Subject: New digital dial indicator, 12.7 mm

Hello,

We need a battery-powered digital dial indicator for workshops and inspection rooms. Users clamp it in a stand, zero it on a reference and read the difference on the work. We plan 50,000 a year at a mid-market price.

It must measure over 12.7 mm in steps of 0.001 mm, and a quick release of the tip must not upset the zero. Measuring force should stay between 0.4 and 1.5 N in any attitude. The stem is 8 h6 to ISO 463, and our stands clamp it over a 10 mm length. Contact points must interchange on the usual M2.5 x 0.45 thread. Please leave a place on the body for a lifting lever, which we will sell as an extra.

The gauge gets mounted at every angle, so the display must turn by hand to within 20 degrees of upright and stay there. Users also need buttons for zero and units, and a data output that is covered when not in use.

The body may be up to 70 mm across and 40 mm deep. The whole gauge may be 135 mm long with the tip out, and 200 g. It works at 0 to 40 °C among chips and drips, to IP42. Careless users will push the tip to its inner stop with 100 N, or force the display against any stop with 3 N m.

One battery should last 2,000 hours of use. Changing it must need no tools, and it must not go in the wrong way round.

We make gauges ourselves, with machining, grinding, heat treatment, presswork and assembly. Our suppliers cast, forge, sinter, extrude, mould plastics and rubber, plate, paint, wind springs and make glass, circuit boards and cables.

Regards,
Product manager, measuring tools

# The design

## What a micron and a careless hand ask for

The step is 0.001 mm, yet the same spindle takes 100 N at its inner stop. Overload must therefore bypass the measuring parts. The battery sets a second limit: a 0.15 Ah button cell over 2,000 h allows 0.15/2000 = 75 µA on average. The third is the turning display, which must exchange power and data with a sensor that stays with the frame.

## Choices that set the layout

| Question | Taken | Alternative | Why it loses |
|---|---|---|---|
| Reading the spindle | Capacitive scale beside it | Rack, pinion and rotary encoder | 0.01 mm of tooth error is ten steps |
| | | Optical scale | A 1 mA lamp lit a tenth of the time takes 100 µA, over the whole budget |
| Sensor gap | Reader rides on the scale | Reader fixed to the frame | ±0.1 mm on a casting is most of a 0.15 mm gap |
| Inner stop | Spindle shoulder on the upper bearing | Scale carrier hits the frame | 100 N passes through two M1.6 screws; their 1.8 mm holes let the scale slip 0.1 mm |
| Wiring to the display | Wire loop, limited turn | Slip rings | Four sliding contacts in the supply and data lines, for 30° more turn |

A drum-shaped frame carries stem and upper bush in line. The carrier and scale sit in front of the spindle, then the reader, a steel disc and the display housing. The 42 x 19 mm LCD between two rows of keys sets the 59 mm bezel.

## Spindle, bearings and stops

The spindle is 4.79 mm in the stem and 3.99 mm in the bush. Both fits are h5 in H5, with 0.010 to 0.020 mm of play. The smaller upper journal leaves a shoulder that meets the bush after 13.2 mm, so 0.5 mm of stroke is spare. The contact area is π/4·(4.79² − 4.1²) = 4.8 mm², so 100 N gives 21 MPa. The outer stop is a screw head on a rubber washer.

Stem and bush are pressed into the frame with 0.015 mm of interference at most, and retaining compound holds them. Over about 120 mm² of seat, 100 N shears the compound at 0.8 MPa. The stem's bore is relieved to 5 mm above its 8 mm long bearing, so a clamp set close to the frame does not pinch the spindle.

A 2 mm dowel in a 2.05 mm frame slot stops rotation.

## Measuring force

The return spring has 38 coils of 0.25 mm wire at 2.75 mm mean diameter. Its rate is 70,000·0.25⁴/(8·2.75³·38) = 0.043 N/mm. Stretched by 9.9 to 23.1 mm, it pulls 0.43 to 1.0 N.

The moving parts weigh about 0.17 N, and I allow 0.2 N for friction. Pointing down, the tip presses with up to 1.0 + 0.17 + 0.2 = 1.4 N. Pointing up, less than 0.1 N is left at the outer end. A spring of this rate strong enough to cure that would pass 1.5 N pointing down. The pull must stay between 0.4 + 0.17 + 0.2 = 0.77 N and 1.5 − 0.17 − 0.2 = 1.13 N, so the return spring must pull through a lever whose arm shortens as the spring stretches, as in dial gauges, to stay near 0.95 N. The lever's room in the frame is to be worked out, and its friction must fit within the 0.2 N.

## Keeping 0.15 mm between scale and reader

Three pads 0.15 mm thick ride on the scale and set the gap. A 0.4 N coil presses the reader down, and a leaf spring holds it firmly along and across the travel. A limit screw stands 0.1 mm clear to catch it under shock.

The fine track repeats every 1 mm. A second track of 16/15 mm pitch falls one cycle behind in 16 mm, more than the stroke, so every position is unique and a fast release loses no count. Reading ten pitches at once over 13.2 mm of travel needs 23.2 mm; the scale is 27 mm long.

## A display that turns and stays

The base ring turns on a frame journal, trapped under the disc. An O-ring of 1.5 mm cord in a 1.2 mm gap is squeezed by 20%; it both seals and brakes. A lug stops the turn after 330°, which leaves the display at most 15° from upright. The wires pass the disc close to its axis, and a loop in the housing takes up the turn.

At 3 N m the lug sees 3/0.02465 = 122 N: 7 MPa in shear and about 27 MPa on its end face.

## Battery and data port

An SR44 cell sits in a drawer with sprung arms. Right way up, the cell's narrow cap drops into the hole in the drawer's ledge. Upside down it stands on the ledge, with its top at 21.05 mm, or 20.95 mm once the drawer sinks through its 0.1 mm of play, against a notch that ends at 20.8 mm, so a cell of the full 5.4 mm height cannot enter. A box behind the main board guides the drawer and holds the data socket, 0.6 mm clear of the disc.

## Pieces and processes at 50,000 a year

| Pieces | Material | Process | What it asks of the shape |
|---|---|---|---|
| Frame | Zinc | Die-cast, machined, painted | Draft; seats and guide slot cut afterwards; fits masked |
| Scale holder | Aluminium A380 | Die-cast, milled, drilled | 0.3 mm of stock on the scale's face and spindle seat |
| Stem; bush | Stainless 303; brass | Turned, ground, honed; bush plated | Bore and seat in one holding |
| Spindle | Stainless 420 | Turned, milled, hardened, ground | Holes before hardening |
| Contact point; top head | Free-cutting steel; cold-heading steel | Turned; headed | Thread run-outs |
| Bezel, base ring, cap, cell box | ABS | Injection-moulded | Even walls, few slides |
| Back; slider, cell holder | Glass-filled PBT; acetal | Injection-moulded | Draft |
| Key mat, grommet, drawer seal; port cover, stop washer | Silicone; nitrile | Compression-moulded | Small undercuts only |
| Front disc; leaf spring; cell contacts | Stainless 304; 301; phosphor bronze | Stamped | Rounded corners, easy bends |
| Gasket; window; face sheet, label | Foam; PC; PET | Die-cut | Wide webs |
| Return spring, preload coil | Stainless 304 | Wound | Room for the coils |
| Scale, reader, main board | FR4 | Etched, populated | No solder joints in the sensor gap |

A frame machined from bar would turn most of a 60 mm billet into chips, 50,000 times a year. Casting leaves only the seats, guide slot and holes to cut.

Bought parts are the carbide ball, LCD, elastomer connectors, cell, O-ring, glide pads, carbon pills, pins and screws.

## Order of assembly

1. Press stem, bush and spring anchor into the frame.
2. Lay in the scale carrier, pass the spindle up through the stem and screw them together.
3. Fit washer, top head, contact point and return spring.
4. Hang the reader on its leaf spring.
5. Add O-ring, base ring, coil and disc, then set the limit screw.
6. Build LCD, keys, board and cell box into the bezel, connect it and screw it to the ring.
7. Bond window and face sheet; fit gasket, back, cap, cell, port cover and label.

## Check against the brief

- **Range 12.7 mm:** met, 13.2 mm stroke.
- **Step 0.001 mm; zero kept after a quick release:** to be tested. Tilting from one extreme to the other, through 0.020 mm of play at each end of the 80 mm bearing span, moves the scale, 5.8 mm off the axis, by 2·0.020/80·5.8 = 0.0029 mm. Unless the springs always seat the spindle the same way, the bearings need less play.
- **Force 0.4 to 1.5 N:** missed. The upper limit holds, at 1.37 N, if friction stays within the 0.2 N I allowed, which must be measured. The force is below 0.4 N over the outer 4 mm of travel lying down and about 8 mm pointing up.
- **Stem and clamp:** met, 8 h6 and 16 mm straight, of which the upper 12.6 mm lies over the relieved bore.
- **M2.5 contact thread:** met, M2.5 x 0.45 tapped 7 mm deep.
- **Lifting lever:** met, a dovetail on the frame. The lever must bring its own taller head screw for the spindle.
- **Display within 20° of upright:** met, 15°. Staying put is to be tested: tolerances spread the squeeze from 9.5 to 29%, so the turning effort will vary.
- **Buttons and data output:** five keys and a covered port are there; function to be tested, as no firmware exists yet.
- **Size:** met. The body sweeps 61.6 mm over the drawer's face, is 35.3 mm deep over the keys, and the gauge is 118.7 mm long; the limits are 70, 40 and 135 mm.
- **Mass 200 g:** met, 170 g.
- **100 N:** the shoulder holds, with 21 MPa on brass that yields above 120 MPa, and so do the bonded seats, with 0.8 MPa on a compound that bears about 10 MPa or more; the ball's seat is to be tested.
- **3 N m:** the lug holds, since its 27 MPa is below the 40 MPa or so at which ABS yields. The stem bends at 119 MPa where it enters the frame; that joint and the housing's four screw posts are to be tested.
- **IP42, 0 to 40 °C:** to be tested.
- **2,000 h:** to be tested; the circuit must average no more than 75 µA, and the step-up converter is unproved.
- **Battery change:** no tools, met. One way round is met for a cell of full height but missed for shorter ones, which the SR44 tolerance allows: below 5.4 − (20.95 − 20.8) = 5.25 mm they pass the notch upside down, and below 5.15 mm the plus contact too. The drawer and its opening must change to refuse these too; whether closing up their heights is enough depends on the cap's height on real cells. The pull, about 10 N, is an estimate.
- **Mid-market price:** not costed.

Other trade-offs: bearings lapped in line after pressing would run with less play. The housing screws lie under the bonded face sheet, which a repair must renew. The bezel mould shuts off at only 1° beside the drawer notch, which wears the tool.

Open points, which the model below does not show yet and which hold up release:

- **Lever that evens out the return spring's pull**
- **Drawer that refuses short cells upside down**

design.py (build123d, millimetres) builds the pieces and their assembly, and ends with product, the parts list, where each made piece names the folder of its shop programs. Its other words: bodies: what moves as one, the first standing still; joins: how the copies of a body hold; joints: a tree, each at 0 in the pose drawn; after: joints that move first; holds_by: the pair that keeps a setting, or hand, or load; stops: copies that meet at the end of a range; springs: their two ends; cables: drawn only; order: each copy with the way it comes from, and how far; show: about six seconds of the product at work; stands: false if it is held, hung or bolted down; mounted: what a wall, door or bench holds; set: formed after fitting; comes_out: pulls right out; flexes: a piece that bends as the hinge; limbs: a latch, tab or flap that bends as part of its piece; yearly: how many are made in a year; spec: the ratings, loads, sizes and flows of such a product; turn: leaves its place by turning; tolerances: datums, sizes and fits that matter, by piece. Part 1 of 2:

FILE: design.py
"""Digital plunger indicator, 12.7 mm range, with a capacitive scale and a display that turns."""

import math

from build123d import *

# Sizes run from the middle of the frame: y up the spindle, z toward the display.
# Angles about z count from the cap, anticlockwise as the display is read.

DRAFT = 1
SCREW_D, SCREW_PITCH, SCREW_L, SHORT_L, SCREW_CLEAR = 1.6, 0.35, 6, 4, 1.8  # M1.6 screws into the castings
TAP_DRILL = SCREW_D - SCREW_PITCH
SMALL_D, SMALL_L, LONG_L, SMALL_PILOT, SMALL_BOSS = 1.7, 5, 6, 1.35, 3.6  # tapping screws of the boards
CASE_D, CASE_L, CASE_PILOT = 2, 6, 1.6  # tapping screws of the display housing

# Frame and back
FRAME_R, FRAME_BORE_R, FRAME_BACK, SHOULDER_Z = 27.5, 23.5, -5, 9.6
WEB_Z, OPENING_R, SPIGOT_R, DISC_Z = 6.5, 17.8, 19.5, 11.4
SEAT_D, SEAT_IN, SEAT_OUT, SEAT_FRONT = 7, 21, 27, 5  # for stem and bush
PRESS = 0.015  # a light fit that the zinc bears; retaining compound holds it
LUG_ANGLE, PAD_R, PAD_HALF, PAD_FRONT = 57, 27.6, 6.2, 4.6  # mount for a lifting lever
LUG_R, LUG_HALF, LUG_BACK, LUG_FRONT, LUG_STOP = 28.7, 5.3, -2.6, 3.3, 2
BACK_R, BACK_T, POCKET_W, POCKET_DEPTH, BACK_SCREW_R = 25, 2, 3.6, 1.3, 23.2
BACK_ANGLES = (45, 135, 225, 315)
GASKET_T, GASKET_FITTED, GASKET_BORE_R, STANDOFF_D = 1, 0.65, 18, 3.2
BACK_Z = FRAME_BACK - GASKET_FITTED - BACK_T
LABEL_FROM, LABEL_ARC, LABEL_BACK, LABEL_FRONT, LABEL_R, LABEL_T = 84, 84, -4.4, 7.1, FRAME_R - 0.03, 0.1

# Spindle and its bearings
STROKE, BORE_D, SPINDLE_END = 13.2, 4.8, -61.5
TOP_BORE = 4  # the upper bearing is the smaller, so a shoulder of the spindle meets the bush
PLAY = 0.01  # of the ground spindle in both honed bearings
SPINDLE_D, TOP_D, STEP_Y, UNDERCUT_D, UNDERCUT_W = BORE_D - PLAY, TOP_BORE - PLAY, SEAT_IN - STROKE, 3.7, 1
RELIEF_D, TOP_RELIEF, BEARING_L = 5, 4.1, 8  # the bores are relieved where they are pressed in or clamped
STEM_D, STEM_IN, STEM_END = 8, -SEAT_IN, -47.6  # 8 h6, the clamping size of ISO 463
STEM_TAPER, NECK_TOP, NECK_LOW, NECK_D, COLLAR_D = -43, -44.5, -45.5, 6.4, 7.3
BUSH_D, CAP_Y = 9, 29.4
BUSH_IN, STOP_Y, BUSH_TOP, WELL_D, CAP_THREAD, CAP_PITCH = SEAT_IN, 32.5, 36.5, 5.6, 8, 0.5
CAP_STEP, CAP_TOP, CAP_BASE_D, CAP_GRIP_D, CAP_TUBE_D, CAP_TOP_D = 38.4, 50.2, 10.5, 9.7, 8.5, 8
FLUTES, FLUTE_W, FLUTE_FROM, FLUTE_ANGLE = 8, 1.3, 30.7, 17
WASHER_BORE, WASHER_T, HEAD_D, HEAD_H = 3.8, 1, 5.2, 2
SPINDLE_TOP = STOP_Y + WASHER_T
TIP_THREAD, TIP_PITCH, TIP_THREAD_L, TIP_RELIEF, TIP_TAP_L = 2.5, 0.45, 5, 1.2, 7  # M2.5, the contact thread of ISO 463
TIP_D, TIP_KNURL, TIP_L, NOSE_D = 5, 3.4, 6.4, 3.7
BALL_D, BALL_BORE, BALL_SUNK, COUNTERSINK = 3, 2.97, 0.9, 0.65
KNURL_STARTS, KNURL_LEAD, KNURL_DEPTHS, KNURL_ROOT = 18, 20, (0.2, 0.18), 0.15

# Scale holder, guide and return spring
HOLDER_Y = -STROKE / 2
HOLDER_W, HOLDER_L, HOLDER_Z, SCALE_Z, HOLDER_STOCK = 13, 27.6, 2.6, 5, 0.3
FLAT_Z, FLAT_L, HOLDER_SCREWS, SADDLE_Z, SADDLE_L = 1.5, 12, (-3.5, 3.5), 1.7, 15
PIN_D, GUIDE_BORE, GUIDE_L, GUIDE_X, GUIDE_LUG_X = 2, 1.995, 16, 7.3, 14
SLOT_W, SLOT_FACE, SLOT_FLOOR, SLOT_HALF, SLOT_CUTTER_D = 2.05, 21.7, 24, 6, 10
HOOK_L, HOOK_Y, HOOK_LUG_X, HOOK_STAND = 8, 11, -7.5, 3.6
SPRING_X, SPRING_Z, ANCHOR_Y, ANCHOR_Z = -9.3, -1.5, -19, 0.3
SPRING_D, SPRING_WIRE, SPRING_COILS, SPRING_FREE = 3, 0.25, 38, 15.5  # 0.43 to 1 N
SPRING_L = HOLDER_Y + HOOK_Y - ANCHOR_Y + PIN_D  # inside the hooks, which bear on the pins' far sides

# Encoder. The fine track is read over ten pitches at once; the vernier track, one cycle behind it in BEAT,
# tells which pitch it is. Each gauge is calibrated at 20 C, and its reader keeps the table of errors.
SCALE_W, SCALE_L, THIN_BOARD, GAP = 13.4, 27, 0.8, 0.15
SCALE_PITCH, BEAT, ELECTRODE_W = 1, 16, 0.4
VERNIER_PITCH = SCALE_PITCH * BEAT / (BEAT - 1)
RECEIVE_X, BAR_X, SEND_X = 1.5, (0.15, 4.1), (2.3, 4.7)  # to each side of the middle
PEGS, PEG_D, PEG_H = ((5.3, 10.5), (5.3, -9.5)), 1.2, 0.6  # the scale fits on these one way only
RIDE_Z = SCALE_Z + THIN_BOARD
READER_Z = RIDE_Z + GAP
LEAF_Z, LEAF_T, LEAF_ARM = READER_Z + THIN_BOARD, 0.1, 1.2
LEAF_X, LEAF_SCREW_Y, LEAF_PIN_Y, LEAF_PIN_D, EAR_Y, EAR_R = 10.5, 11.3, 8.3, 1.2, -5, 2.4
READER_W, READER_LOW, READER_TOP, SHELF_Z = 16, -15, 7.8, 3.1
PAD_X, PAD_Y, PAD_D = (BAR_X[1] + SCALE_W / 2) / 2, 5.8, 1.5  # glide pads, whose thickness is the sensor gap, on bare lanes
PADS = ((-PAD_X, PAD_Y), (-PAD_X, -PAD_Y), (PAD_X, 0))
SLIDER_Z, SLIDER_T, CUP_D, CUP_Z = 8.4, 1.1, 4, 8.3
COIL, COIL_D, COIL_WIRE, COIL_COILS, COIL_FREE = (-2.2, 0), 3.6, 0.22, 4, 6  # 0.4 N, amid the pads
LIMIT_D, LIMIT_L, LIMIT_PLAY = 2, 4, 0.1
DISC_R, DISC_T, DISC_SCREW_R, DISC_ANGLES, DISC_SCREW_L = 21.8, 1.2, 17, (0, 140, 220), 5
SINK_D, SINK_HOLE = 3.6, 2  # takes the whole head of an ISO 7046 M1.6, since the cell box sweeps over it
GROMMET, GROMMET_HOLE = (2.1, 0), (3.2, 5.6)  # close to the axis; the lead's plug, a JST SHR-04V-S, passes the hole
GROMMET_BORE, GROMMET_LIP, GROMMET_T, WIRE_D = 1.3, 0.6, 0.8, 0.6  # tight on four limp silicone wires
TAB_Y = -9.8  # the lead is soldered through a tab beside the scale, so that its joints stay out of the sensor gap
READER_LEADS, BOARD_LEAD = [(11.8 - 1.3 * k, TAB_Y + 1.2) for k in range(4)], (6.5, -6.2)

# Display housing
RING_Z, SEAM_Z, RIM_Z, FRONT_Z = 9.3, 14.4, 26, 26.8
RING_R, BEZEL_R, BEZEL_TOP_R, RIM_R, WALL = 29.3, 29.5, 29, 28.6, 2
GRIP_ANGLES, GRIP_Z, GRIP_DEPTH, GRIP_R, GRIP_LEAN = (68, 92, 116, 140), 16.7, 0.45, 15, 2
RIBS, RIB_PITCH, RIB_D, RIB_L = 4, 1.05, 0.6, 8.4
PORT_ANGLE, COVER_W, COVER_H, COVER_T, COVER_Z = 28, 15.5, 8, 0.9, 20.1
PORT_W, PORT_H, PORT_END = 11, 4, 20.9  # socket for the five-contact data plug
CORD, GLAND, END_PLAY = 1.5, 1.2, 0.15  # a soft O-ring in silicone grease brakes the turn with about 0.2 N m
GLAND_Z = DISC_Z - 2  # the gland's floor
RING_BORE_R, JOURNAL_R, JOURNAL_Z = SPIGOT_R + GLAND, SPIGOT_R + GLAND - 0.15, 7.7  # the base ring's bearing
STOP_ANGLE, STOP_ARC, STOP_RS, STOP_DEPTH, TURN_LEFT = 150, 15, (23, 26.3), 2.2, 90
TURN_RIGHT = TURN_LEFT + 2 * STOP_ARC - 360
CASE_SCREW_R, POST_Z, POST_D, TUBE_D, CASE_SEAT_Z = 24.8, 19, 4, 6.2, 20.2

# Inside the bezel and its front
BOARD_R, BOARD_Z, BOARD_T = 26.6, 21, 1
MID_SCREWS = [(0, -10.9), (-4.2, 12.9)]  # beside the elastomer connectors; the upper one clears the cell drawer
LOW_SCREWS, BOX_SCREWS = ([(-20, y), (20, y), mid] for y, mid in zip((-11.8, 13.8), MID_SCREWS))
BOARD_SCREWS = LOW_SCREWS + BOX_SCREWS
MAT_Z, MAT_T, MAT_W, MAT_L, MAT_R, MAT_PINCH = BOARD_Z + BOARD_T, 0.8, 33, 42, 5, 0.15
LCD_W, LCD_H, LCD_Y, LCD_Z, LCD_PLATE, LEDGE = 42, 19, 1, 25, 0.9, 2.5
VIEW_W, VIEW_H, WINDOW_LAP, WINDOW_T = 37, 12, 1.5, 0.5
ZEBRA_L, ZEBRA_W, ZEBRA_H = 24, 2, 2.45  # squeezed to 2.1
ZEBRA_YS = [LCD_Y + side * (LCD_H - ZEBRA_W) / 2 for side in (-1, 1)]
SHEET_R, SHEET_T, SHEET_Z = 27.3, 0.25, 26.5
KEYS = [(-10, -16.5), (0, -16.5), (10, -16.5), (-10, 16.5), (10, 16.5)]
KEY_NAMES = ("mode", "set", "data", "units", "power")
KEY_W, KEY_H, KEY_TOP, KEY_PLAY, KEY_TRAVEL, PILL_D, PILL_T = 7, 4, 27.6, 0.3, 0.6, 3, 0.4

# Cell, drawer and the box that guides it
CELL_D, CELL_H, CELL_Y, CELL_Z = 11.6, 5.4, 16.5, 15.3  # IEC SR44, its plus face toward the board
DRAWER_ANGLE, DRAWER_W, DRAWER_Z, DRAWER_TOP, NOTCH_W, NOTCH_TOP = -30, 14.2, 14.5, 20.5, 14.8, 20.8
LEDGE_Z = CELL_Z + 0.35
ARM_X, ARM_T, ARM_H, ARM_END, BARB_Y, CATCH = 6.5, 0.8, 3.5, 4.8, 6, 0.4  # about 10 N pulls the drawer out
SEAL_Y, SEAL_T, SEAL_SQUEEZE, SEAL_GROOVE = 27.7, 1.2, 0.2, 1.6  # soft and greased
BOX_Z, BOX_WALL, BOX_END, RAIL_X, RAIL_W, RAIL_H, SLIGHT = 13.2, 0.9, 7, 2.1, 0.9, 0.6, 0.6
CONTACT_W, MINUS_T, MINUS_R, MINUS_FREE = 3, 0.2, 0.4, (5, 10)  # 2 N on the cell
MINUS_Y, CROWN_Y, TOE_Y, TAIL_W = BOX_END + 0.2, CELL_Y - 1, 23, 0.8
PLUS_Y, PLUS_L, PLUS_T = 19, 13, BOARD_Z - CELL_Z - CELL_H

UPRIGHT = (Align.CENTER, Align.CENTER, Align.MIN)
HANGING = (Align.CENTER, Align.CENTER, Align.MAX)
OUTWARD = (Align.CENTER, Align.MIN)


def polar(r, angle):
    return -r * math.sin(math.radians(angle)), r * math.cos(math.radians(angle))


def slope(length, angle=DRAFT):
    return abs(length) * math.tan(math.radians(angle))


def revolved(profile, arc=360):
    """A body of revolution about z from (radius, z) corners; a third number rounds that corner."""
    with BuildPart() as body:
        with BuildSketch(Plane.XZ) as section:
            Polygon(*[p[:2] for p in profile], align=None)
            for x, z, radius in [p for p in profile if len(p) == 3]:
                fillet(section.vertices().sort_by_distance((x, z, 0))[0], radius)
        revolve(axis=Axis.Z, revolution_arc=arc)
    return body.part


def ring(inner, outer, low, high, arc=360):
    return revolved([(inner, low), (outer, low), (outer, high), (inner, high)], arc)


def posts(places, d, root, end, draft=DRAFT):
    """Round bosses or cores along z that taper from their root."""
    with BuildPart() as body:
        with BuildSketch(Plane.XY.offset(root)):
            with Locations(*places):
                Circle(d / 2)
        extrude(amount=end - root, taper=draft)
    return body.part


BACK_SCREWS = [polar(BACK_SCREW_R, a) for a in BACK_ANGLES]
DISC_SCREWS = [polar(DISC_SCREW_R, a) for a in DISC_ANGLES]
CASE_SCREWS = [polar(CASE_SCREW_R, a) for a in (0, 90, 180, 270)]
LEAF_SCREWS, LEAF_PINS, EARS = ([(-LEAF_X, y), (LEAF_X, y)] for y in (LEAF_SCREW_Y, LEAF_PIN_Y, EAR_Y))
TAIL_HOLE = polar(MINUS_Y, DRAWER_ANGLE)
BACK_TAP_L, ANCHOR_DEPTH = 5.5, 5.2
DRUM = [(FRAME_R - slope(z), z) for z in (FRAME_BACK, 0, SHOULDER_Z)]


def seat_core(side):
    """The flat and the cored lead of the seat for the bush (side 1) or the stem (side -1)."""
    with BuildPart() as core:
        add(Rot(-90, 0, 0) * posts([(0, 0)], SEAT_D - 0.6, SEAT_OUT, SEAT_IN - 0.3, 2.5))
        with Locations((0, SEAT_OUT + 10, SEAT_FRONT)):
            Box(12, 20, 12, align=HANGING)
    return Rot(0, 0, 90 - 90 * side) * core.part


def stop_arc(play, first, last):
    """The room that the base ring's lug sweeps between two angles of the turn, less play."""
    (inner, outer), low, high = STOP_RS, SHOULDER_Z - STOP_DEPTH + play, SHOULDER_Z + 0.5
    section = [(inner + play, high), (inner + play + 0.1, low), (outer - play - 0.1, low), (outer - play, high)]
    return Rot(0, 0, 90 + STOP_ANGLE - STOP_ARC / 2 + first) * revolved(section, STOP_ARC + last - first)


def frame_casting():
    with BuildPart() as frame:
        add(revolved([(FRAME_BORE_R, FRAME_BACK), (*DRUM[0], 0.3), DRUM[1], (*DRUM[2], 0.3), (STOP_RS[0], SHOULDER_Z),
                      (STOP_RS[0], GLAND_Z), (SPIGOT_R, GLAND_Z), (SPIGOT_R, DISC_Z), (OPENING_R + 0.2, DISC_Z),
                      (OPENING_R, WEB_Z), (FRAME_BORE_R - 0.3, WEB_Z, 0.5)]))
        add(revolved([(JOURNAL_R + 0.03, JOURNAL_Z), (STOP_RS[0] + 0.15, JOURNAL_Z), (STOP_RS[0] + 0.2, SHOULDER_Z),
                      (JOURNAL_R, SHOULDER_Z)]), mode=Mode.SUBTRACT)  # frees the journal
        # Bosses for the bearings, the guide slot and the back's screws
        with BuildSketch(Plane.XY.offset(WEB_Z)):
            with Locations((0, SEAT_IN + 2), (0, -SEAT_IN - 2)):
                RectangleRounded(11, 4, 1)
            with Locations((SLOT_FACE + 1.5, 0)):
                Rectangle(3, 19)
        extrude(amount=FRAME_BACK - WEB_Z, taper=DRAFT)
        add(posts(BACK_SCREWS, 6.2, WEB_Z, FRAME_BACK))
        with BuildSketch(Plane.XY.offset(WEB_Z)):
            SlotCenterPoint((SPRING_X - 0.5, ANCHOR_Y - 1.1), (SPRING_X, ANCHOR_Y), 4.4)
        extrude(amount=ANCHOR_Z - WEB_Z, taper=DRAFT)
        add(posts(DISC_SCREWS, 4.6, WEB_Z, DISC_Z, 2))
        # Shelves and pins for the leaf spring
        with BuildSketch(Plane.XY.offset(LEAF_Z)):
            for side in (-1, 1):
                with BuildLine():
                    Polyline((side * LEAF_X, LEAF_PIN_Y), (side * LEAF_X, LEAF_SCREW_Y), (side * 17, 17))
                    offset(amount=2)
                make_face()
        extrude(amount=SHELF_Z - LEAF_Z, taper=2)
        add(posts(LEAF_PINS, LEAF_PIN_D, LEAF_Z, LEAF_Z + 0.8, 2))
        # The ends of this groove stop the display's turn
        add(stop_arc(0, TURN_RIGHT, TURN_LEFT), mode=Mode.SUBTRACT)
        for side in (-1, 1):
            add(seat_core(side), mode=Mode.SUBTRACT)
        add(Rot(0, 0, LUG_ANGLE) * lever_mount())
    return frame.part


def lever_mount():
    """A flat pad, tangent to the drum, with a dovetail whose lower end stops the lever."""
    def ramp(x, y):
        return x - (y - 24.5) * math.tan(math.radians(LUG_ANGLE)), 24.5

    with BuildPart() as mount:
        foot = (-LUG_HALF, PAD_R + slope(PAD_HALF - LUG_HALF, 90 - LUG_ANGLE))
        lug = [(LUG_HALF, 26), (LUG_HALF, LUG_R), (-LUG_HALF, LUG_R), foot, (-PAD_HALF, PAD_R), (-PAD_HALF, 26)]
        for end in (LUG_BACK, LUG_FRONT):
            with BuildSketch():
                Polygon(*lug, align=None)
            extrude(amount=end, taper=DRAFT)
        with BuildSketch(Plane.YZ.offset(LUG_STOP - LUG_HALF)):
            for z, inward in ((LUG_BACK, 1), (LUG_FRONT, -1)):
                Polygon((PAD_R - 1, z - inward), (PAD_R - 1, z + inward * 0.8), (LUG_R, z + inward * 0.15),
                        (LUG_R, z - inward), align=None)
        extrude(amount=2 * LUG_HALF, mode=Mode.SUBTRACT)
        for end in (FRAME_BACK + 0.3, PAD_FRONT):
            with BuildSketch():
                Polygon((PAD_HALF, 24.5), (PAD_HALF, PAD_R), (-PAD_HALF, PAD_R), ramp(-PAD_HALF, PAD_R), align=None)
            extrude(amount=end, taper=DRAFT)
    return mount.part


def make_frame():
    with BuildPart() as frame:
        add(frame_casting())
        Cylinder(SEAT_D / 2, 2 * SEAT_OUT, rotation=(90, 0, 0), mode=Mode.SUBTRACT)
        with BuildSketch(Plane.XY.offset(-SLOT_W / 2)):  # guide slot
            with Locations((SLOT_FLOOR - SLOT_CUTTER_D / 2, 0)):
                SlotCenterToCenter(2 * SLOT_HALF, SLOT_CUTTER_D, rotation=90)
        extrude(amount=SLOT_W, mode=Mode.SUBTRACT)
        add(posts(BACK_SCREWS, SCREW_D, FRAME_BACK, FRAME_BACK + BACK_TAP_L, 0), mode=Mode.SUBTRACT)
        add(posts(BACK_SCREWS, TAP_DRILL, FRAME_BACK, FRAME_BACK + BACK_TAP_L + 1, 0), mode=Mode.SUBTRACT)
        add(posts(DISC_SCREWS, SCREW_D, DISC_Z, WEB_Z, 0), mode=Mode.SUBTRACT)
        add(posts(LEAF_SCREWS, SCREW_D, LEAF_Z, 0, 0), mode=Mode.SUBTRACT)
        add(posts([(SPRING_X, ANCHOR_Y)], PIN_D, ANCHOR_Z, ANCHOR_Z + ANCHOR_DEPTH, 0), mode=Mode.SUBTRACT)
    return frame.part


def make_back():
    with BuildPart() as back:
        add(revolved([(0, 0), (BACK_R - 0.1, 0, 0.3), (BACK_R, BACK_T), (0, BACK_T)]))
        with BuildSketch():
            with PolarLocations(BACK_SCREW_R + 2, len(BACK_ANGLES), BACK_ANGLES[0]):
                SlotCenterToCenter(4, POCKET_W)
        extrude(amount=POCKET_DEPTH, mode=Mode.SUBTRACT)
        add(posts(BACK_SCREWS, STANDOFF_D, BACK_T, BACK_T + GASKET_FITTED))  # these set the gasket's squeeze
        with Locations(*BACK_SCREWS):
            Hole(SCREW_CLEAR / 2)
    return back.part


def make_gasket():
    with BuildPart() as gasket:
        with BuildSketch():
            Circle(BACK_R)
            Circle(GASKET_BORE_R, mode=Mode.SUBTRACT)
            with PolarLocations(BACK_SCREW_R + 2, len(BACK_ANGLES), BACK_ANGLES[0]):
                SlotCenterToCenter(4, STANDOFF_D + 0.4, mode=Mode.SUBTRACT)
        extrude(amount=GASKET_T)
    return gasket.part


def make_label():
    with BuildPart() as label:
        add(ring(LABEL_R, LABEL_R + LABEL_T, LABEL_BACK, LABEL_FRONT, LABEL_ARC))
    return label.part


def make_stem():
    seat, r = (SEAT_D + PRESS) / 2, STEM_D / 2
    with BuildPart() as stem:
        add(revolved([(RELIEF_D / 2, STEM_IN), (seat - 0.15, STEM_IN), (seat, STEM_IN - 0.3),
                      (seat, -SEAT_OUT), (r, -SEAT_OUT), (r, STEM_TAPER), (COLLAR_D / 2, NECK_TOP), (NECK_D / 2, NECK_TOP),
                      (NECK_D / 2, NECK_LOW), (COLLAR_D / 2 - 0.3, NECK_LOW), (COLLAR_D / 2, NECK_LOW - 0.3),
                      (COLLAR_D / 2, STEM_END + 0.3), (COLLAR_D / 2 - 0.3, STEM_END), (BORE_D / 2, STEM_END),
                      (BORE_D / 2, STEM_END + BEARING_L), (RELIEF_D / 2, STEM_END + BEARING_L)]))
    return stem.part

def make_bush():
    seat, r = (SEAT_D + PRESS) / 2, CAP_THREAD / 2
    with BuildPart() as bush:
        add(revolved([(TOP_RELIEF / 2, BUSH_IN), (seat - 0.15, BUSH_IN), (seat, BUSH_IN + 0.5), (seat, SEAT_OUT),
                      (BUSH_D / 2, SEAT_OUT), (BUSH_D / 2, CAP_Y), (r - 0.4, CAP_Y), (r - 0.4, CAP_Y + 1),
                      (r, CAP_Y + 1), (r, BUSH_TOP - 0.4), (r - 0.4, BUSH_TOP), (WELL_D / 2, BUSH_TOP), (WELL_D / 2, STOP_Y),
                      (TOP_BORE / 2 + 0.15, STOP_Y), (TOP_BORE / 2, STOP_Y - 0.15), (TOP_BORE / 2, SEAT_OUT),
                      (TOP_RELIEF / 2, SEAT_OUT)]))
    return bush.part


CAP_TAP_L, CAP_PILOT_TOP = BUSH_TOP - CAP_Y + 0.3, BUSH_TOP + 1.1


def cap_moulding():
    pilot, roof = (CAP_THREAD - CAP_PITCH) / 2, CAP_TOP - 1
    with BuildPart() as cap:
        add(revolved([(pilot, CAP_Y), (CAP_BASE_D / 2, CAP_Y, 0.4), (CAP_GRIP_D / 2, CAP_STEP, 0.3),
                      (CAP_TUBE_D / 2, CAP_STEP), (CAP_TOP_D / 2, CAP_TOP, 0.6), (0, CAP_TOP), (0, roof),
                      (HEAD_D / 2 + 0.2, roof), (HEAD_D / 2 + 0.33, CAP_PILOT_TOP + 0.2), (pilot - 0.08, CAP_PILOT_TOP)]))
        lean = math.degrees(math.atan((CAP_BASE_D - CAP_GRIP_D) / 2 / (CAP_STEP - CAP_Y)))
        flute = revolved([(0, 0), (FLUTE_W / 2, 0, 0.6), (FLUTE_W / 2, 9), (0, 9)])
        with Locations((0, 0, FLUTE_FROM)):
            with PolarLocations(CAP_BASE_D / 2 + 0.25, FLUTES, FLUTE_ANGLE):
                add(Rot(0, -lean, 0) * flute, mode=Mode.SUBTRACT)
        # A groove past the thread and a notch in the rim vent the air that the spindle displaces
        for reach, height in ((CAP_THREAD / 2 + 0.35, CAP_PILOT_TOP - CAP_Y), (CAP_BASE_D, 0.3)):
            with BuildSketch(Plane.XY.offset(CAP_Y)):
                Rectangle(1, reach, FLUTE_ANGLE + 180 / FLUTES - 90, align=OUTWARD)
            extrude(amount=height, taper=0.6, mode=Mode.SUBTRACT)
    return cap.part


def make_cap():
    with BuildPart() as cap:
        add(cap_moulding())
        add(ring(0, CAP_THREAD / 2, CAP_Y, CAP_Y + CAP_TAP_L), mode=Mode.SUBTRACT)
    return cap.part


def make_spindle():
    r, thread, pilot = SPINDLE_D / 2, TIP_THREAD / 2, (TIP_THREAD - TIP_PITCH) / 2
    with BuildPart() as spindle:
        add(revolved([(0, SPINDLE_END), (r - 0.2, SPINDLE_END), (r, SPINDLE_END + 0.2), (r, STEP_Y), (UNDERCUT_D / 2, STEP_Y),
                      (UNDERCUT_D / 2, STEP_Y + UNDERCUT_W), (TOP_D / 2, STEP_Y + UNDERCUT_W), (TOP_D / 2, SPINDLE_TOP - 0.3),
                      (TOP_D / 2 - 0.15, SPINDLE_TOP), (0, SPINDLE_TOP)]))
        socket = revolved([(0, 0), (thread + slope(COUNTERSINK, 30), 0), (thread, -COUNTERSINK), (thread, -TIP_TAP_L),
                           (pilot, -TIP_TAP_L), (pilot, -TIP_TAP_L - 1.5), (0, -TIP_TAP_L - 2.1)])
        with Locations(Pos(0, 0, SPINDLE_TOP), Pos(0, 0, SPINDLE_END) * Rot(180, 0, 0)):
            add(socket, mode=Mode.SUBTRACT)
        # Flat and holes for the screws of the scale holder
        with Locations((0, FLAT_Z + 1, HOLDER_Y)):
            Box(2 * r, 2, FLAT_L, mode=Mode.SUBTRACT)
        with Locations(*[(0, 0, HOLDER_Y + y) for y in HOLDER_SCREWS]):
            Cylinder(SCREW_CLEAR / 2, 2 * r, rotation=(90, 0, 0), mode=Mode.SUBTRACT)
    return spindle.part


BALL_FLOOR = -TIP_L + BALL_SUNK + BALL_D / 2 / math.sin(math.radians(59))


def make_contact_point():
    r, thread, bore = TIP_D / 2, TIP_THREAD / 2, BALL_BORE / 2
    with BuildPart() as point:
        add(revolved([(0, TIP_THREAD_L), (thread - 0.3, TIP_THREAD_L), (thread, TIP_THREAD_L - 0.3), (thread, TIP_RELIEF),
                      (thread - 0.3, TIP_RELIEF), (thread - 0.3, 0), (r - 0.2, 0), (r, -0.2), (r, -TIP_KNURL),
                      (NOSE_D / 2, -TIP_L), (bore, -TIP_L), (bore, BALL_FLOOR - slope(bore, 31)), (0, BALL_FLOOR)]))
        # Diamond knurl: right-hand and left-hand grooves
        for left, depth in zip((False, True), KNURL_DEPTHS):
            with BuildPart(mode=Mode.PRIVATE) as groove:
                with BuildSketch(Plane.XZ):
                    with Locations((r - depth, 1)):
                        Polygon((0, -KNURL_ROOT / 2), (0.3, -KNURL_ROOT / 2 - 0.3), (0.3, KNURL_ROOT / 2 + 0.3),
                                (0, KNURL_ROOT / 2), align=None)
                sweep(path=Edge.make_helix(KNURL_LEAD, TIP_L, r, (0, 0, 1), (0, 0, -1), lefthand=left), is_frenet=True)
            with PolarLocations(0, KNURL_STARTS):
                add(groove.part, mode=Mode.SUBTRACT)
    return point.part


HEAD_SLOT_W, HEAD_SLOT_DEPTH = 0.6, 0.8


def make_top_head():
    r, thread = HEAD_D / 2, TIP_THREAD / 2
    with BuildPart() as head:
        add(revolved([(0, -TIP_THREAD_L), (thread - 0.35, -TIP_THREAD_L), (thread, 0.35 - TIP_THREAD_L), (thread, 0),
                      (r, 0, 0.2), (r, HEAD_H, 0.4), (0, HEAD_H)]))
        with Locations((0, 0, HEAD_H)):
            Box(HEAD_D, HEAD_SLOT_W, HEAD_SLOT_DEPTH, align=HANGING, mode=Mode.SUBTRACT)
    return head.part


def make_stop_washer():
    with BuildPart() as washer:
        add(ring(WASHER_BORE / 2, HEAD_D / 2, 0, WASHER_T))
    return washer.part


def holder_casting():
    with BuildPart() as holder:
        with BuildSketch(Plane.XY.offset(HOLDER_Z)):
            RectangleRounded(HOLDER_W, HOLDER_L, 1)
        extrude(amount=SCALE_Z + HOLDER_STOCK - HOLDER_Z, taper=DRAFT)
        add(posts(PEGS, PEG_D + 2 * HOLDER_STOCK, SCALE_Z, SCALE_Z + PEG_H, 2))
        for x0, x1, y, width, z in ((-2.3, 2.3, 0, SADDLE_L, SADDLE_Z), (4.3, GUIDE_LUG_X, 0, 5, -2.5),
                                    (HOOK_LUG_X, -2.6, HOOK_Y, 4.6, SPRING_Z - 2.2)):
            with BuildSketch(Plane.XY.offset(HOLDER_Z)):  # the saddle and the lugs of the two pins
                with Locations(((x0 + x1) / 2, y)):
                    RectangleRounded(x1 - x0, width, 0.6)
            extrude(amount=z - HOLDER_Z, taper=DRAFT)
        Cylinder(SPINDLE_D / 2 - HOLDER_STOCK, HOLDER_L, rotation=(90, 0, 0), mode=Mode.SUBTRACT)
    return holder.part


def make_scale_holder():
    with BuildPart() as holder:
        add(holder_casting())
        # The scale's face is milled flat, and the seat straight, so that the screws don't bend the spindle
        with BuildSketch(Plane.XY.offset(SCALE_Z)):
            Rectangle(HOLDER_W, HOLDER_L)
            with Locations(*PEGS):
                Circle(PEG_D / 2, mode=Mode.SUBTRACT)
        extrude(amount=PEG_H, mode=Mode.SUBTRACT)
        Cylinder(SPINDLE_D / 2, HOLDER_L, rotation=(90, 0, 0), mode=Mode.SUBTRACT)
        with Locations(*[(0, y) for y in HOLDER_SCREWS]):
            Hole(SCREW_D / 2)
        with Locations(Pos(GUIDE_X, 0, 0) * Rot(0, 90, 0)):  # the guide pin bottoms in its hole
            add(revolved([(0, -0.55), (GUIDE_BORE / 2, 0.05), (GUIDE_BORE / 2, GUIDE_L), (0, GUIDE_L)]), mode=Mode.SUBTRACT)
        with Locations((HOOK_LUG_X, HOOK_Y, SPRING_Z)):
            Cylinder(PIN_D / 2, HOOK_L + 3, rotation=(0, 90, 0), mode=Mode.SUBTRACT)
    return holder.part


def make_scale():
    with BuildPart() as scale_board:
        with BuildSketch():
            RectangleRounded(SCALE_W, SCALE_L, 0.5)
            with Locations(*PEGS):
                Circle(PEG_D / 2 + 0.05, mode=Mode.SUBTRACT)
        extrude(amount=THIN_BOARD)
    return scale_board.part


def make_return_spring():
    return ring(SPRING_D / 2 - SPRING_WIRE, SPRING_D / 2, 0, SPRING_L)


def make_preload_coil():
    return ring(COIL_D / 2 - COIL_WIRE, COIL_D / 2, 0, DISC_Z - CUP_Z)


def make_reader_board():
    with BuildPart() as board:
        with BuildSketch() as outline:
            with Locations((0, READER_LOW)):
                Rectangle(READER_W, READER_TOP - READER_LOW, align=OUTWARD)
            with Locations((0, EAR_Y)):
                Rectangle(2 * (LEAF_X + EAR_R), 2 * EAR_R)
                Rectangle(LEAF_X + EAR_R, EAR_Y - TAB_Y, align=(Align.MIN, Align.MAX))
            fillet(outline.vertices(), 1)
            with Locations(*EARS):
                Circle(0.95, mode=Mode.SUBTRACT)
        extrude(amount=THIN_BOARD)
    return board.part


def make_slider():
    top = SLIDER_Z + SLIDER_T
    with BuildPart() as slider:
        with BuildSketch(Plane.XY.offset(SLIDER_Z)):
            SlotCenterPoint((0, EAR_Y), EARS[0], 4)
            SlotCenterPoint((COIL[0], -2), COIL, CUP_D + 1.9)
        extrude(amount=SLIDER_T)
        add(posts(EARS, SMALL_BOSS, SLIDER_Z, LEAF_Z + LEAF_T))
        add(posts(EARS, SMALL_BOSS, top, top + 1.2))
        add(posts(EARS, SMALL_PILOT, LEAF_Z, top + 1.2, 0), mode=Mode.SUBTRACT)
        add(posts([COIL], CUP_D + 1.8, SLIDER_Z, CUP_Z - 0.9))
        add(posts([COIL], CUP_D, top, CUP_Z), mode=Mode.SUBTRACT)
    return slider.part


def make_leaf_spring():
    with BuildPart() as leaf:
        with BuildSketch():
            with Locations((0, LEAF_SCREW_Y)):
                SlotCenterToCenter(2 * LEAF_X, 4)
            with Locations(*[(x, EAR_Y) for x, _ in EARS]):
                Rectangle(LEAF_ARM, LEAF_SCREW_Y - EAR_Y, align=OUTWARD)
                Circle(2)
            with Locations(*[(x, (LEAF_SCREW_Y + y) / 2) for x, y in LEAF_PINS]):
                SlotCenterToCenter(LEAF_SCREW_Y - LEAF_PIN_Y, 3.6, rotation=90)
            with Locations(*LEAF_SCREWS, *EARS):
                Circle(0.95, mode=Mode.SUBTRACT)
            with Locations(*LEAF_PINS):
                Circle(LEAF_PIN_D / 2 + 0.05, mode=Mode.SUBTRACT)
        extrude(amount=LEAF_T)
    return leaf.part


def make_front_disc():
    with BuildPart() as disc:
        with BuildSketch():
            Circle(DISC_R)
            with Locations(GROMMET):
                RectangleRounded(*GROMMET_HOLE, 0.6, mode=Mode.SUBTRACT)
        extrude(amount=DISC_T)
        with Locations(COIL):
            Hole(LIMIT_D / 2)
        with Locations(*[(x, y, DISC_T) for x, y in DISC_SCREWS]):
            CounterSinkHole(SINK_HOLE / 2, SINK_D / 2, counter_sink_angle=90)
    return disc.part


def make_grommet():
    # It grips the lead, so that no pull or twist reaches the reader. The slit that lets the wires in is left out
    with BuildPart() as grommet:
        with BuildSketch():
            RectangleRounded(*GROMMET_HOLE, 0.6)
        extrude(amount=DISC_T)
        with BuildSketch(Plane.XY.offset(-GROMMET_T), Plane.XY.offset(DISC_T)):
            RectangleRounded(*[size + 2 * GROMMET_LIP for size in GROMMET_HOLE], 1.2)
        extrude(amount=GROMMET_T)
        Hole(GROMMET_BORE / 2)
    return grommet.part


def wall_opening(angle, width, low, high, draft=0, length=5):
    with BuildPart() as opening:
        with BuildSketch(Plane.XY.offset(low)):
            with Locations(Rot(0, 0, angle) * Pos(0, BEZEL_R - WALL - 1.5)):
                Rectangle(width, length, align=OUTWARD)
        extrude(amount=high - low, taper=draft)
    return opening.part


def drawer_notch():
    return wall_opening(DRAWER_ANGLE, NOTCH_W, SEAM_Z, NOTCH_TOP, DRAFT)


def make_base_ring():
    low, high, inner, lip = SHOULDER_Z + END_PLAY, DISC_Z - END_PLAY, BEZEL_R - WALL, BEZEL_R - 1.15
    collar = JOURNAL_Z + 0.3
    with BuildPart() as base:
        add(revolved([(RING_BORE_R, collar + 0.5), (RING_BORE_R + 0.4, collar), (RING_BORE_R + 1.4, collar),
                      (RING_BORE_R + 1.5, low), (FRAME_R + 0.3, low), (FRAME_R + 0.3, RING_Z), (RING_R, RING_Z, 0.3),
                      (BEZEL_R, SEAM_Z, 0.15), (lip, SEAM_Z), (lip, SEAM_Z + 1), (inner, SEAM_Z + 1), (inner - 0.1, high, 0.5),
                      (RING_BORE_R, high)]))
        # The sill of the drawer's opening
        add(wall_opening(DRAWER_ANGLE, NOTCH_W + 3.4, SEAM_Z, SEAM_Z + 1), mode=Mode.SUBTRACT)
        with BuildSketch(Plane.XY.offset(high)):
            with Locations(Rot(0, 0, DRAWER_ANGLE) * Pos(0, BOARD_R + 0.2)):
                Rectangle(DRAWER_W, 1.2, align=OUTWARD)
        extrude(amount=SEAM_Z - high, taper=DRAFT)
        # Screw posts with their ribs, and the lug that stops the turn
        add(posts(CASE_SCREWS, POST_D + 0.2, high, POST_Z))
        with Locations((0, 0, high)):
            with PolarLocations(inner - 0.5, len(CASE_SCREWS)):
                Box(2, 1.4, SEAM_Z - high, align=UPRIGHT)
        add(posts(CASE_SCREWS, CASE_PILOT, POST_Z, high + 1.5, 0.5), mode=Mode.SUBTRACT)
        add(stop_arc(0.3, 0, 0))
    return base.part


def make_bezel():
    inner, lip = BEZEL_R - WALL, BEZEL_R - 1
    with BuildPart() as bezel:
        add(revolved([(lip, SEAM_Z), (BEZEL_R, SEAM_Z, 0.15), (BEZEL_TOP_R, RIM_Z, 0.2), (RIM_R, RIM_Z),
                      (RIM_R, FRONT_Z, 0.3), (SHEET_R + 0.2, FRONT_Z), (SHEET_R + 0.2, SHEET_Z), (0, SHEET_Z),
                      (0, LCD_Z), (BEZEL_TOP_R - WALL, LCD_Z, 0.6), (inner, SEAM_Z + 1.2), (lip, SEAM_Z + 1.2)]))
        # Finger hollows with their ribs
        floor = BEZEL_R - (BEZEL_R - BEZEL_TOP_R) * (GRIP_Z - SEAM_Z) / (RIM_Z - SEAM_Z) - GRIP_DEPTH
        with BuildPart(mode=Mode.PRIVATE) as hollow:
            with Locations((0, GRIP_R)):
                Cylinder(GRIP_R, FRONT_Z - GRIP_Z, align=UPRIGHT)
            with GridLocations(RIB_PITCH, 0, RIBS, 1):
                with Locations((0, 0.05)):
                    Cylinder(RIB_D / 2, RIB_L, align=UPRIGHT, mode=Mode.SUBTRACT)
        with Locations(*[Rot(0, 0, s * a) * Pos(0, floor, GRIP_Z) * Rot(GRIP_LEAN, 0, 0) for a in GRIP_ANGLES for s in (-1, 1)]):
            add(hollow.part, mode=Mode.SUBTRACT)
        # Walls that locate the LCD and pinch the key mat round each row of keys
        with BuildSketch(Plane.XY.offset(LCD_Z)):
            RectangleRounded(MAT_W, MAT_L, MAT_R)
            RectangleRounded(MAT_W - 2, MAT_L - 2, MAT_R - 1, mode=Mode.SUBTRACT)
            with Locations(*MID_SCREWS):
                Circle(SMALL_BOSS / 2 + 0.5)
            with Locations((0, LCD_Y)):
                RectangleRounded(LCD_W + 2.5, LCD_H + 2.5, 1)
                Rectangle(LCD_W + 0.5, LCD_H + 0.5, mode=Mode.SUBTRACT)
        extrude(amount=MAT_Z + MAT_T - MAT_PINCH - LCD_Z)
        add(posts(BOARD_SCREWS, SMALL_BOSS, LCD_Z, MAT_Z))
        add(posts(BOARD_SCREWS, SMALL_PILOT, MAT_Z, SHEET_Z, 0.5), mode=Mode.SUBTRACT)
        add(posts(CASE_SCREWS, TUBE_D + 0.2, LCD_Z, POST_Z))
        add(posts(CASE_SCREWS, 4.3, SHEET_Z, CASE_SEAT_Z), mode=Mode.SUBTRACT)
        add(posts(CASE_SCREWS, CASE_D + 0.3, POST_Z, CASE_SEAT_Z, 0), mode=Mode.SUBTRACT)
        # Openings for window, keys, cell drawer and data port
        with Locations((0, LCD_Y, SHEET_Z)):
            Box(VIEW_W, VIEW_H, SHEET_Z - LCD_Z, align=HANGING, mode=Mode.SUBTRACT)
            Box(VIEW_W + 2 * WINDOW_LAP + 0.5, VIEW_H + 2 * WINDOW_LAP + 0.5, WINDOW_T, align=HANGING, mode=Mode.SUBTRACT)
        with BuildSketch(Plane.XY.offset(LCD_Z)):
            add(key_outlines(KEY_PLAY))
        extrude(amount=SHEET_Z - LCD_Z, mode=Mode.SUBTRACT)
        add(ring(inner, lip, SEAM_Z, SEAM_Z + 1.2) & wall_opening(DRAWER_ANGLE, NOTCH_W + 3, SEAM_Z, NOTCH_TOP))  # the seal's cheeks
        add(drawer_notch(), mode=Mode.SUBTRACT)
        add(wall_opening(PORT_ANGLE, PORT_W, BOARD_Z - PORT_H, BOARD_Z), mode=Mode.SUBTRACT)
    return Compound([Rot(0, 0, -PORT_ANGLE) * bezel.part])  # the port lies along y


def key_outlines(more):
    with BuildSketch() as keys:
        with Locations(*KEYS):
            SlotOverall(KEY_W + 2 * more, KEY_H + 2 * more)
    return keys.sketch


def bezel_skin(more):
    """The bezel's outer cone, grown by more."""
    return revolved([(0, SEAM_Z), (BEZEL_R + more, SEAM_Z), (BEZEL_TOP_R + more, RIM_Z), (0, RIM_Z)])


def make_port_cover():
    inner = BOARD_R + 0.2
    with BuildPart() as cover:
        with BuildSketch(Plane.XZ.offset(-inner)):
            with Locations((0, COVER_Z)):
                RectangleRounded(COVER_W, COVER_H, 0.8)
        extrude(amount=-5)
        add(bezel_skin(COVER_T), mode=Mode.INTERSECT)
        chamfer(cover.faces().filter_by(GeomType.CONE).sort_by(SortBy.AREA)[-1].edges(), 0.3)
        add(bezel_skin(0), mode=Mode.SUBTRACT)
        with BuildSketch(Plane.XZ.offset(-inner)):  # a hollow plug, tight in the port
            with Locations((0, BOARD_Z - PORT_H / 2)):
                RectangleRounded(PORT_W + 0.3, PORT_H + 0.3, 0.3)
                SlotOverall(PORT_W - 2.2, PORT_H - 2.2, mode=Mode.SUBTRACT)
        extrude(amount=inner - BEZEL_R)
        with Locations((0, inner, BOARD_Z - PORT_H)):  # its bead catches behind the wall
            Box(4, 0.45, 0.5, align=(Align.CENTER, Align.MIN, Align.MAX))
    return cover.part


def make_main_board():
    with BuildPart() as board:
        with BuildSketch() as outline:
            Circle(BOARD_R)
            with PolarLocations(CASE_SCREW_R + 2, len(CASE_SCREWS)):
                SlotCenterToCenter(4, TUBE_D + 0.8, mode=Mode.SUBTRACT)
            with Locations(*BOARD_SCREWS):
                Circle(1.05, mode=Mode.SUBTRACT)
            with Locations(TAIL_HOLE):
                Circle(TAIL_W / 2 + 0.15, mode=Mode.SUBTRACT)
        extrude(amount=BOARD_T)
    return board.part


def make_lcd():
    with BuildPart() as lcd:
        Box(LCD_W, LCD_H, LCD_PLATE, align=HANGING)
        Box(LCD_W, LCD_H - 2 * LEDGE, 2 * LCD_PLATE, align=HANGING)
    return lcd.part


def make_zebra_strip():
    with BuildPart() as strip:
        Box(ZEBRA_L, ZEBRA_W, ZEBRA_H, align=UPRIGHT)
    return strip.part

def make_window():
    with BuildPart() as window:
        with BuildSketch():
            RectangleRounded(VIEW_W + 2 * WINDOW_LAP, VIEW_H + 2 * WINDOW_LAP, 1)
        extrude(amount=WINDOW_T)
    return window.part


def make_face_sheet():
    with BuildPart() as sheet:
        with BuildSketch():
            Circle(SHEET_R)
            with Locations((0, LCD_Y)):
                RectangleRounded(VIEW_W, VIEW_H, 1, mode=Mode.SUBTRACT)
            add(key_outlines(KEY_PLAY + 0.2), mode=Mode.SUBTRACT)
        extrude(amount=SHEET_T)
    return sheet.part


def make_key_mat():
    foot = KEY_TRAVEL + PILL_T
    with BuildPart() as mat:
        with BuildSketch():
            RectangleRounded(MAT_W, MAT_L, MAT_R)
            with Locations(*MID_SCREWS):
                Circle(SMALL_BOSS / 2 - 0.05, mode=Mode.SUBTRACT)
            with Locations((0, LCD_Y)):
                Rectangle(ZEBRA_L + 0.2, LCD_H + 0.2, mode=Mode.SUBTRACT)
        extrude(amount=MAT_T)
        # Each key stands on a thin conical web that collapses and springs back
        with BuildSketch(Plane.XY.offset(MAT_T)):
            add(key_outlines(1.3))
        extrude(amount=1.4, taper=40)
        with BuildSketch():
            add(key_outlines(1.3))
        extrude(amount=1.5, taper=40, mode=Mode.SUBTRACT)
        with BuildSketch(Plane.XY.offset(1.5)):
            add(key_outlines(0))
        extrude(amount=KEY_TOP - MAT_Z - 1.5, taper=DRAFT)
        fillet(mat.edges().group_by(Axis.Z)[-1], 0.5)
        add(posts(KEYS, PILL_D, 1.5, foot, 0))
        with Locations(*{(0, y) for _, y in KEYS}):  # the keys of a row share their air
            Box(MAT_W / 2, 1, 0.3, align=UPRIGHT, mode=Mode.SUBTRACT)
    return mat.part


def channel_plan(wall):
    """The drawer's channel, with a pocket for each arm; without a wall, also the bumps that their barbs catch behind."""
    half, bump = DRAWER_W / 2 + 0.2 + wall, DRAWER_W / 2 - CATCH + 0.05
    with BuildSketch() as plan:
        with Locations((0, ARM_END - 0.4 - wall)):
            Rectangle(2 * half, BEZEL_R, align=OUTWARD)
        Rectangle(2 * (ARM_X - 2 * ARM_T - wall), BOX_END - wall, align=OUTWARD, mode=Mode.SUBTRACT)
        fillet(plan.vertices(), 0.3 + wall / 2)
        for side in (-1, 1) if not wall else ():
            Polygon((side * half, BARB_Y), (side * bump, BARB_Y + half - bump), (side * bump, BARB_Y + 1.2),
                    (side * half, BARB_Y + 2.4), align=None, mode=Mode.SUBTRACT)
    return Rot(0, 0, DRAWER_ANGLE) * plan.sketch


def socket_plan(wall):
    with BuildSketch() as plan:
        with Locations(Rot(0, 0, PORT_ANGLE) * Pos(0, PORT_END - wall)):
            RectangleRounded(PORT_W + 2 * wall, 10, 0.3 + wall, align=OUTWARD)
    return plan.sketch


def box_rooms():
    """Channel and socket, open to the board. Rails in the one and an offset key in the other let drawer and plug in one way up."""
    with BuildPart() as rooms:
        for plan, floor, angle, rails, start in ((channel_plan, SEAM_Z, DRAWER_ANGLE, (-RAIL_X, RAIL_X), BOX_END),
                                                 (socket_plan, BOARD_Z - PORT_H, PORT_ANGLE, (PORT_W / 3,), PORT_END)):
            with BuildSketch(Plane.XY.offset(BOARD_Z)):
                add(plan(0))
            extrude(amount=floor - BOARD_Z, taper=SLIGHT)
            with Locations(*[Rot(0, 0, angle) * Pos(x, start, floor) for x in rails]):
                Box(RAIL_W, TOE_Y + 1.5 - start, RAIL_H, align=(*OUTWARD, Align.MIN), mode=Mode.SUBTRACT)
    return rooms.part


def box_limit():
    return revolved([(0, BOX_Z), (BOARD_R - slope(BOARD_Z - BOX_Z, 3), BOX_Z), (BOARD_R, BOARD_Z), (0, BOARD_Z)])


def make_cell_box():
    top = Plane.XY.offset(BOARD_Z)
    with BuildPart() as box:
        for plan, bottom in ((channel_plan, BOX_Z), (socket_plan, BOARD_Z - PORT_H - 1)):
            with BuildSketch(top):
                add(plan(BOX_WALL))
            extrude(amount=bottom - BOARD_Z, taper=SLIGHT)
        with BuildSketch(top):  # a lug for each screw; the middle one ties socket and channel
            *outer, (x, y) = BOX_SCREWS
            with Locations((x - 2.2, y - 2.2)):
                RectangleRounded(9, 10, 1.5, align=(Align.MIN, Align.MIN))
            for x, y in outer:
                SlotCenterPoint((0.9 * x, y + 1), (x, y), 4.4)
        extrude(amount=LONG_L - SMALL_L, dir=(0, 0, -1))
        add(box_limit(), mode=Mode.INTERSECT)
        add(box_rooms(), mode=Mode.SUBTRACT)
        with Locations(*BOX_SCREWS):
            Hole(SMALL_D / 2 + 0.15)
    return box.part


def seal_section(more, length):
    """The notch's opening grown by more, as a prism along the drawer about the seal's middle."""
    with BuildPart() as prism:
        with BuildSketch(Plane.XZ.offset(-SEAL_Y)) as section:
            with Locations((0, (SEAM_Z + NOTCH_TOP) / 2)):
                Trapezoid(NOTCH_W + 2 * more, NOTCH_TOP - SEAM_Z + 2 * more, 90 - DRAFT)
            if more > 0:
                fillet(section.vertices(), 0.5)
        extrude(amount=length / 2, both=True)
    return prism.part


def make_drawer_seal():
    with BuildPart() as seal:
        add(seal_section(SEAL_SQUEEZE, SEAL_T))
        fillet(seal.faces().filter_by(Axis.Y).edges(), 0.4)
        add(seal_section(SEAL_SQUEEZE - SEAL_T, SEAL_T), mode=Mode.SUBTRACT)
    return seal.part


def seal_groove():
    return seal_section(0.5, SEAL_GROOVE) - seal_section(SEAL_SQUEEZE - SEAL_T, SEAL_GROOVE)


def drawer_underside():
    """The hole in the cell's ledge, and the channel that passes over the rails and the minus spring."""
    with BuildPart() as hollow:
        add(posts([(0, CELL_Y)], CELL_D - 1.7, DRAWER_Z, LEDGE_Z))
        with Locations((0, 0, DRAWER_Z)):
            Box(2 * RAIL_X + RAIL_W + 0.6, TOE_Y + 2, 2, align=(*OUTWARD, Align.MIN))
    return hollow.part


def make_cell_holder():
    half, base = DRAWER_W / 2, Plane.XY.offset(DRAWER_Z)
    with BuildPart() as drawer:
        with BuildSketch(base):
            with Locations((0, CELL_Y)):
                Circle(half)
                Rectangle(DRAWER_W, BEZEL_R, align=OUTWARD)
            Circle(BEZEL_R + 0.5, mode=Mode.INTERSECT)
        extrude(amount=DRAWER_TOP - DRAWER_Z, taper=SLIGHT)
        add(seal_groove(), mode=Mode.SUBTRACT)
        with BuildSketch(base):  # spring arms whose barbs catch in the box: a long ramp in, a steeper one out
            Polygon((ARM_X - ARM_T, CELL_Y), (ARM_X - ARM_T, ARM_END), (ARM_X, ARM_END), (half, BARB_Y),
                    (ARM_X, BARB_Y + half - ARM_X), (ARM_X, CELL_Y), align=None)
            mirror(about=Plane.YZ)
        extrude(amount=ARM_H, taper=SLIGHT)
        # The face plate laps the opening; a nail gets behind the middle of its front edge
        for end, draft in ((SEAM_Z - 0.5, 0), (NOTCH_TOP + 1.7, SLIGHT)):
            with BuildSketch(base):
                Circle(BEZEL_R + 1.3)
                Circle(BEZEL_R, mode=Mode.SUBTRACT)
                Rectangle(NOTCH_W + 1.4, BEZEL_R + 2, align=OUTWARD, mode=Mode.INTERSECT)
            extrude(amount=end - DRAWER_Z, taper=draft)
        add(ring(0, BEZEL_R + 0.4, BOARD_Z, RIM_Z) & wall_opening(0, DRAWER_W / 2, BOARD_Z, RIM_Z), mode=Mode.SUBTRACT)
        with BuildSketch(Plane.XY.offset(DRAWER_TOP)) as window:
            with Locations((0, CELL_Y + 5)):
                Rectangle(DRAWER_W - 2.4, SEAL_Y - CELL_Y - 6.7, align=OUTWARD)
            with Locations((0, CELL_Y)):
                Circle(half, mode=Mode.SUBTRACT)
            fillet(window.vertices(), 0.4)
        extrude(amount=DRAWER_Z - DRAWER_TOP, taper=SLIGHT, mode=Mode.SUBTRACT)
        add(posts([(0, CELL_Y)], CELL_D + 0.5, DRAWER_TOP, LEDGE_Z, SLIGHT), mode=Mode.SUBTRACT)
        add(drawer_underside(), mode=Mode.SUBTRACT)
    return drawer.part


# The minus spring's middle line in (y, z): a leg, and a bow whose heel and toe stand on the box's floor, so that the solder
# at its tail bears no load. Its crown touches only the cell's cap, and presses the cell on the plus plate.
SOLE_Z, TAIL_Z, TAIL_L = SEAM_Z + MINUS_T / 2, MAT_Z + 0.3, BOARD_T + 0.4
MINUS_PATH = [(MINUS_Y, TAIL_Z), (MINUS_Y, SOLE_Z - 0.04), (CROWN_Y, CELL_Z - MINUS_T / 2), (TOE_Y, SOLE_Z)]


def make_minus_contact():
    with BuildPart() as strip:
        with BuildLine(Plane.YZ) as middle:
            FilletPolyline(*MINUS_PATH, radius=MINUS_R + MINUS_T / 2)
        with BuildSketch(Plane.XY.offset(TAIL_Z)):
            with Locations((0, MINUS_Y)):
                Rectangle(CONTACT_W, MINUS_T)
        sweep(path=middle.line)
        with Locations((0, MINUS_Y, TAIL_Z)):
            with GridLocations(CONTACT_W + TAIL_W, 0, 2, 1):
                Box(CONTACT_W, 1, TAIL_L, align=HANGING, mode=Mode.SUBTRACT)
    return strip.part


def make_plus_contact():
    """A plate soldered flat on the board; it begins at the notch, so that the cell meets no edge."""
    with BuildPart() as plate:
        with BuildSketch():
            RectangleRounded(CONTACT_W, PLUS_L, 1)
        extrude(amount=PLUS_T)
    return plate.part


def make_cell():
    r = CELL_D / 2
    return revolved([(0, 0), (r - 1.3, 0, 0.3), (r - 1.3, 0.5), (r, 0.5, 0.4), (r, CELL_H, 0.5), (0, CELL_H)])


def pan_screw(d, length, head_d, head_h, tip):
    with BuildPart() as screw:
        add(revolved([(0, -length), (0.2 * d, -length), (d / 2, tip - length), (d / 2, 0), (head_d / 2, 0),
                      (head_d / 2, head_h, 0.55 * head_h), (0, head_h)]))
        with Locations((0, 0, head_h)):
            for turn in (0, 90):
                Box(1.05 * d, 0.25 * d, 0.6 * head_h, rotation=(0, 0, turn), align=HANGING, mode=Mode.SUBTRACT)
    return screw.part


def make_disc_screw():
    r, head = SCREW_D / 2, 1.5
    with BuildPart() as screw:
        add(revolved([(0, -DISC_SCREW_L), (r - 0.2, -DISC_SCREW_L), (r, 0.2 - DISC_SCREW_L), (r, r - SINK_D / 2),
                      (head, head - SINK_D / 2), (head, 0), (0, 0)]))
        for turn in (0, 90):
            Box(SCREW_D, 0.4, 0.6, rotation=(0, 0, turn), align=HANGING, mode=Mode.SUBTRACT)
    return screw.part


def make_grooved_pin():
    r = PIN_D / 2
    return revolved([(0, -HOOK_L), (0.75, -HOOK_L), (r, 0.6 - HOOK_L), (r, 0), (1.75, 0), (1.75, 1.2, 1.1), (0, 1.2)])


def make_guide_pin():
    r = PIN_D / 2
    return revolved([(0, 0), (r - 0.1, 0), (r, 0.35), (r, GUIDE_L, 0.2), (0, GUIDE_L)])


def make_o_ring():
    with BuildPart() as o_ring:
        Torus(SPIGOT_R + CORD / 2, CORD / 2)
    return o_ring.part


def make_ball():
    with BuildPart() as ball:
        Sphere(BALL_D / 2)
    return ball.part


POSE = Pos(0, 0, BEZEL_R) * Rot(0, 90, 0)
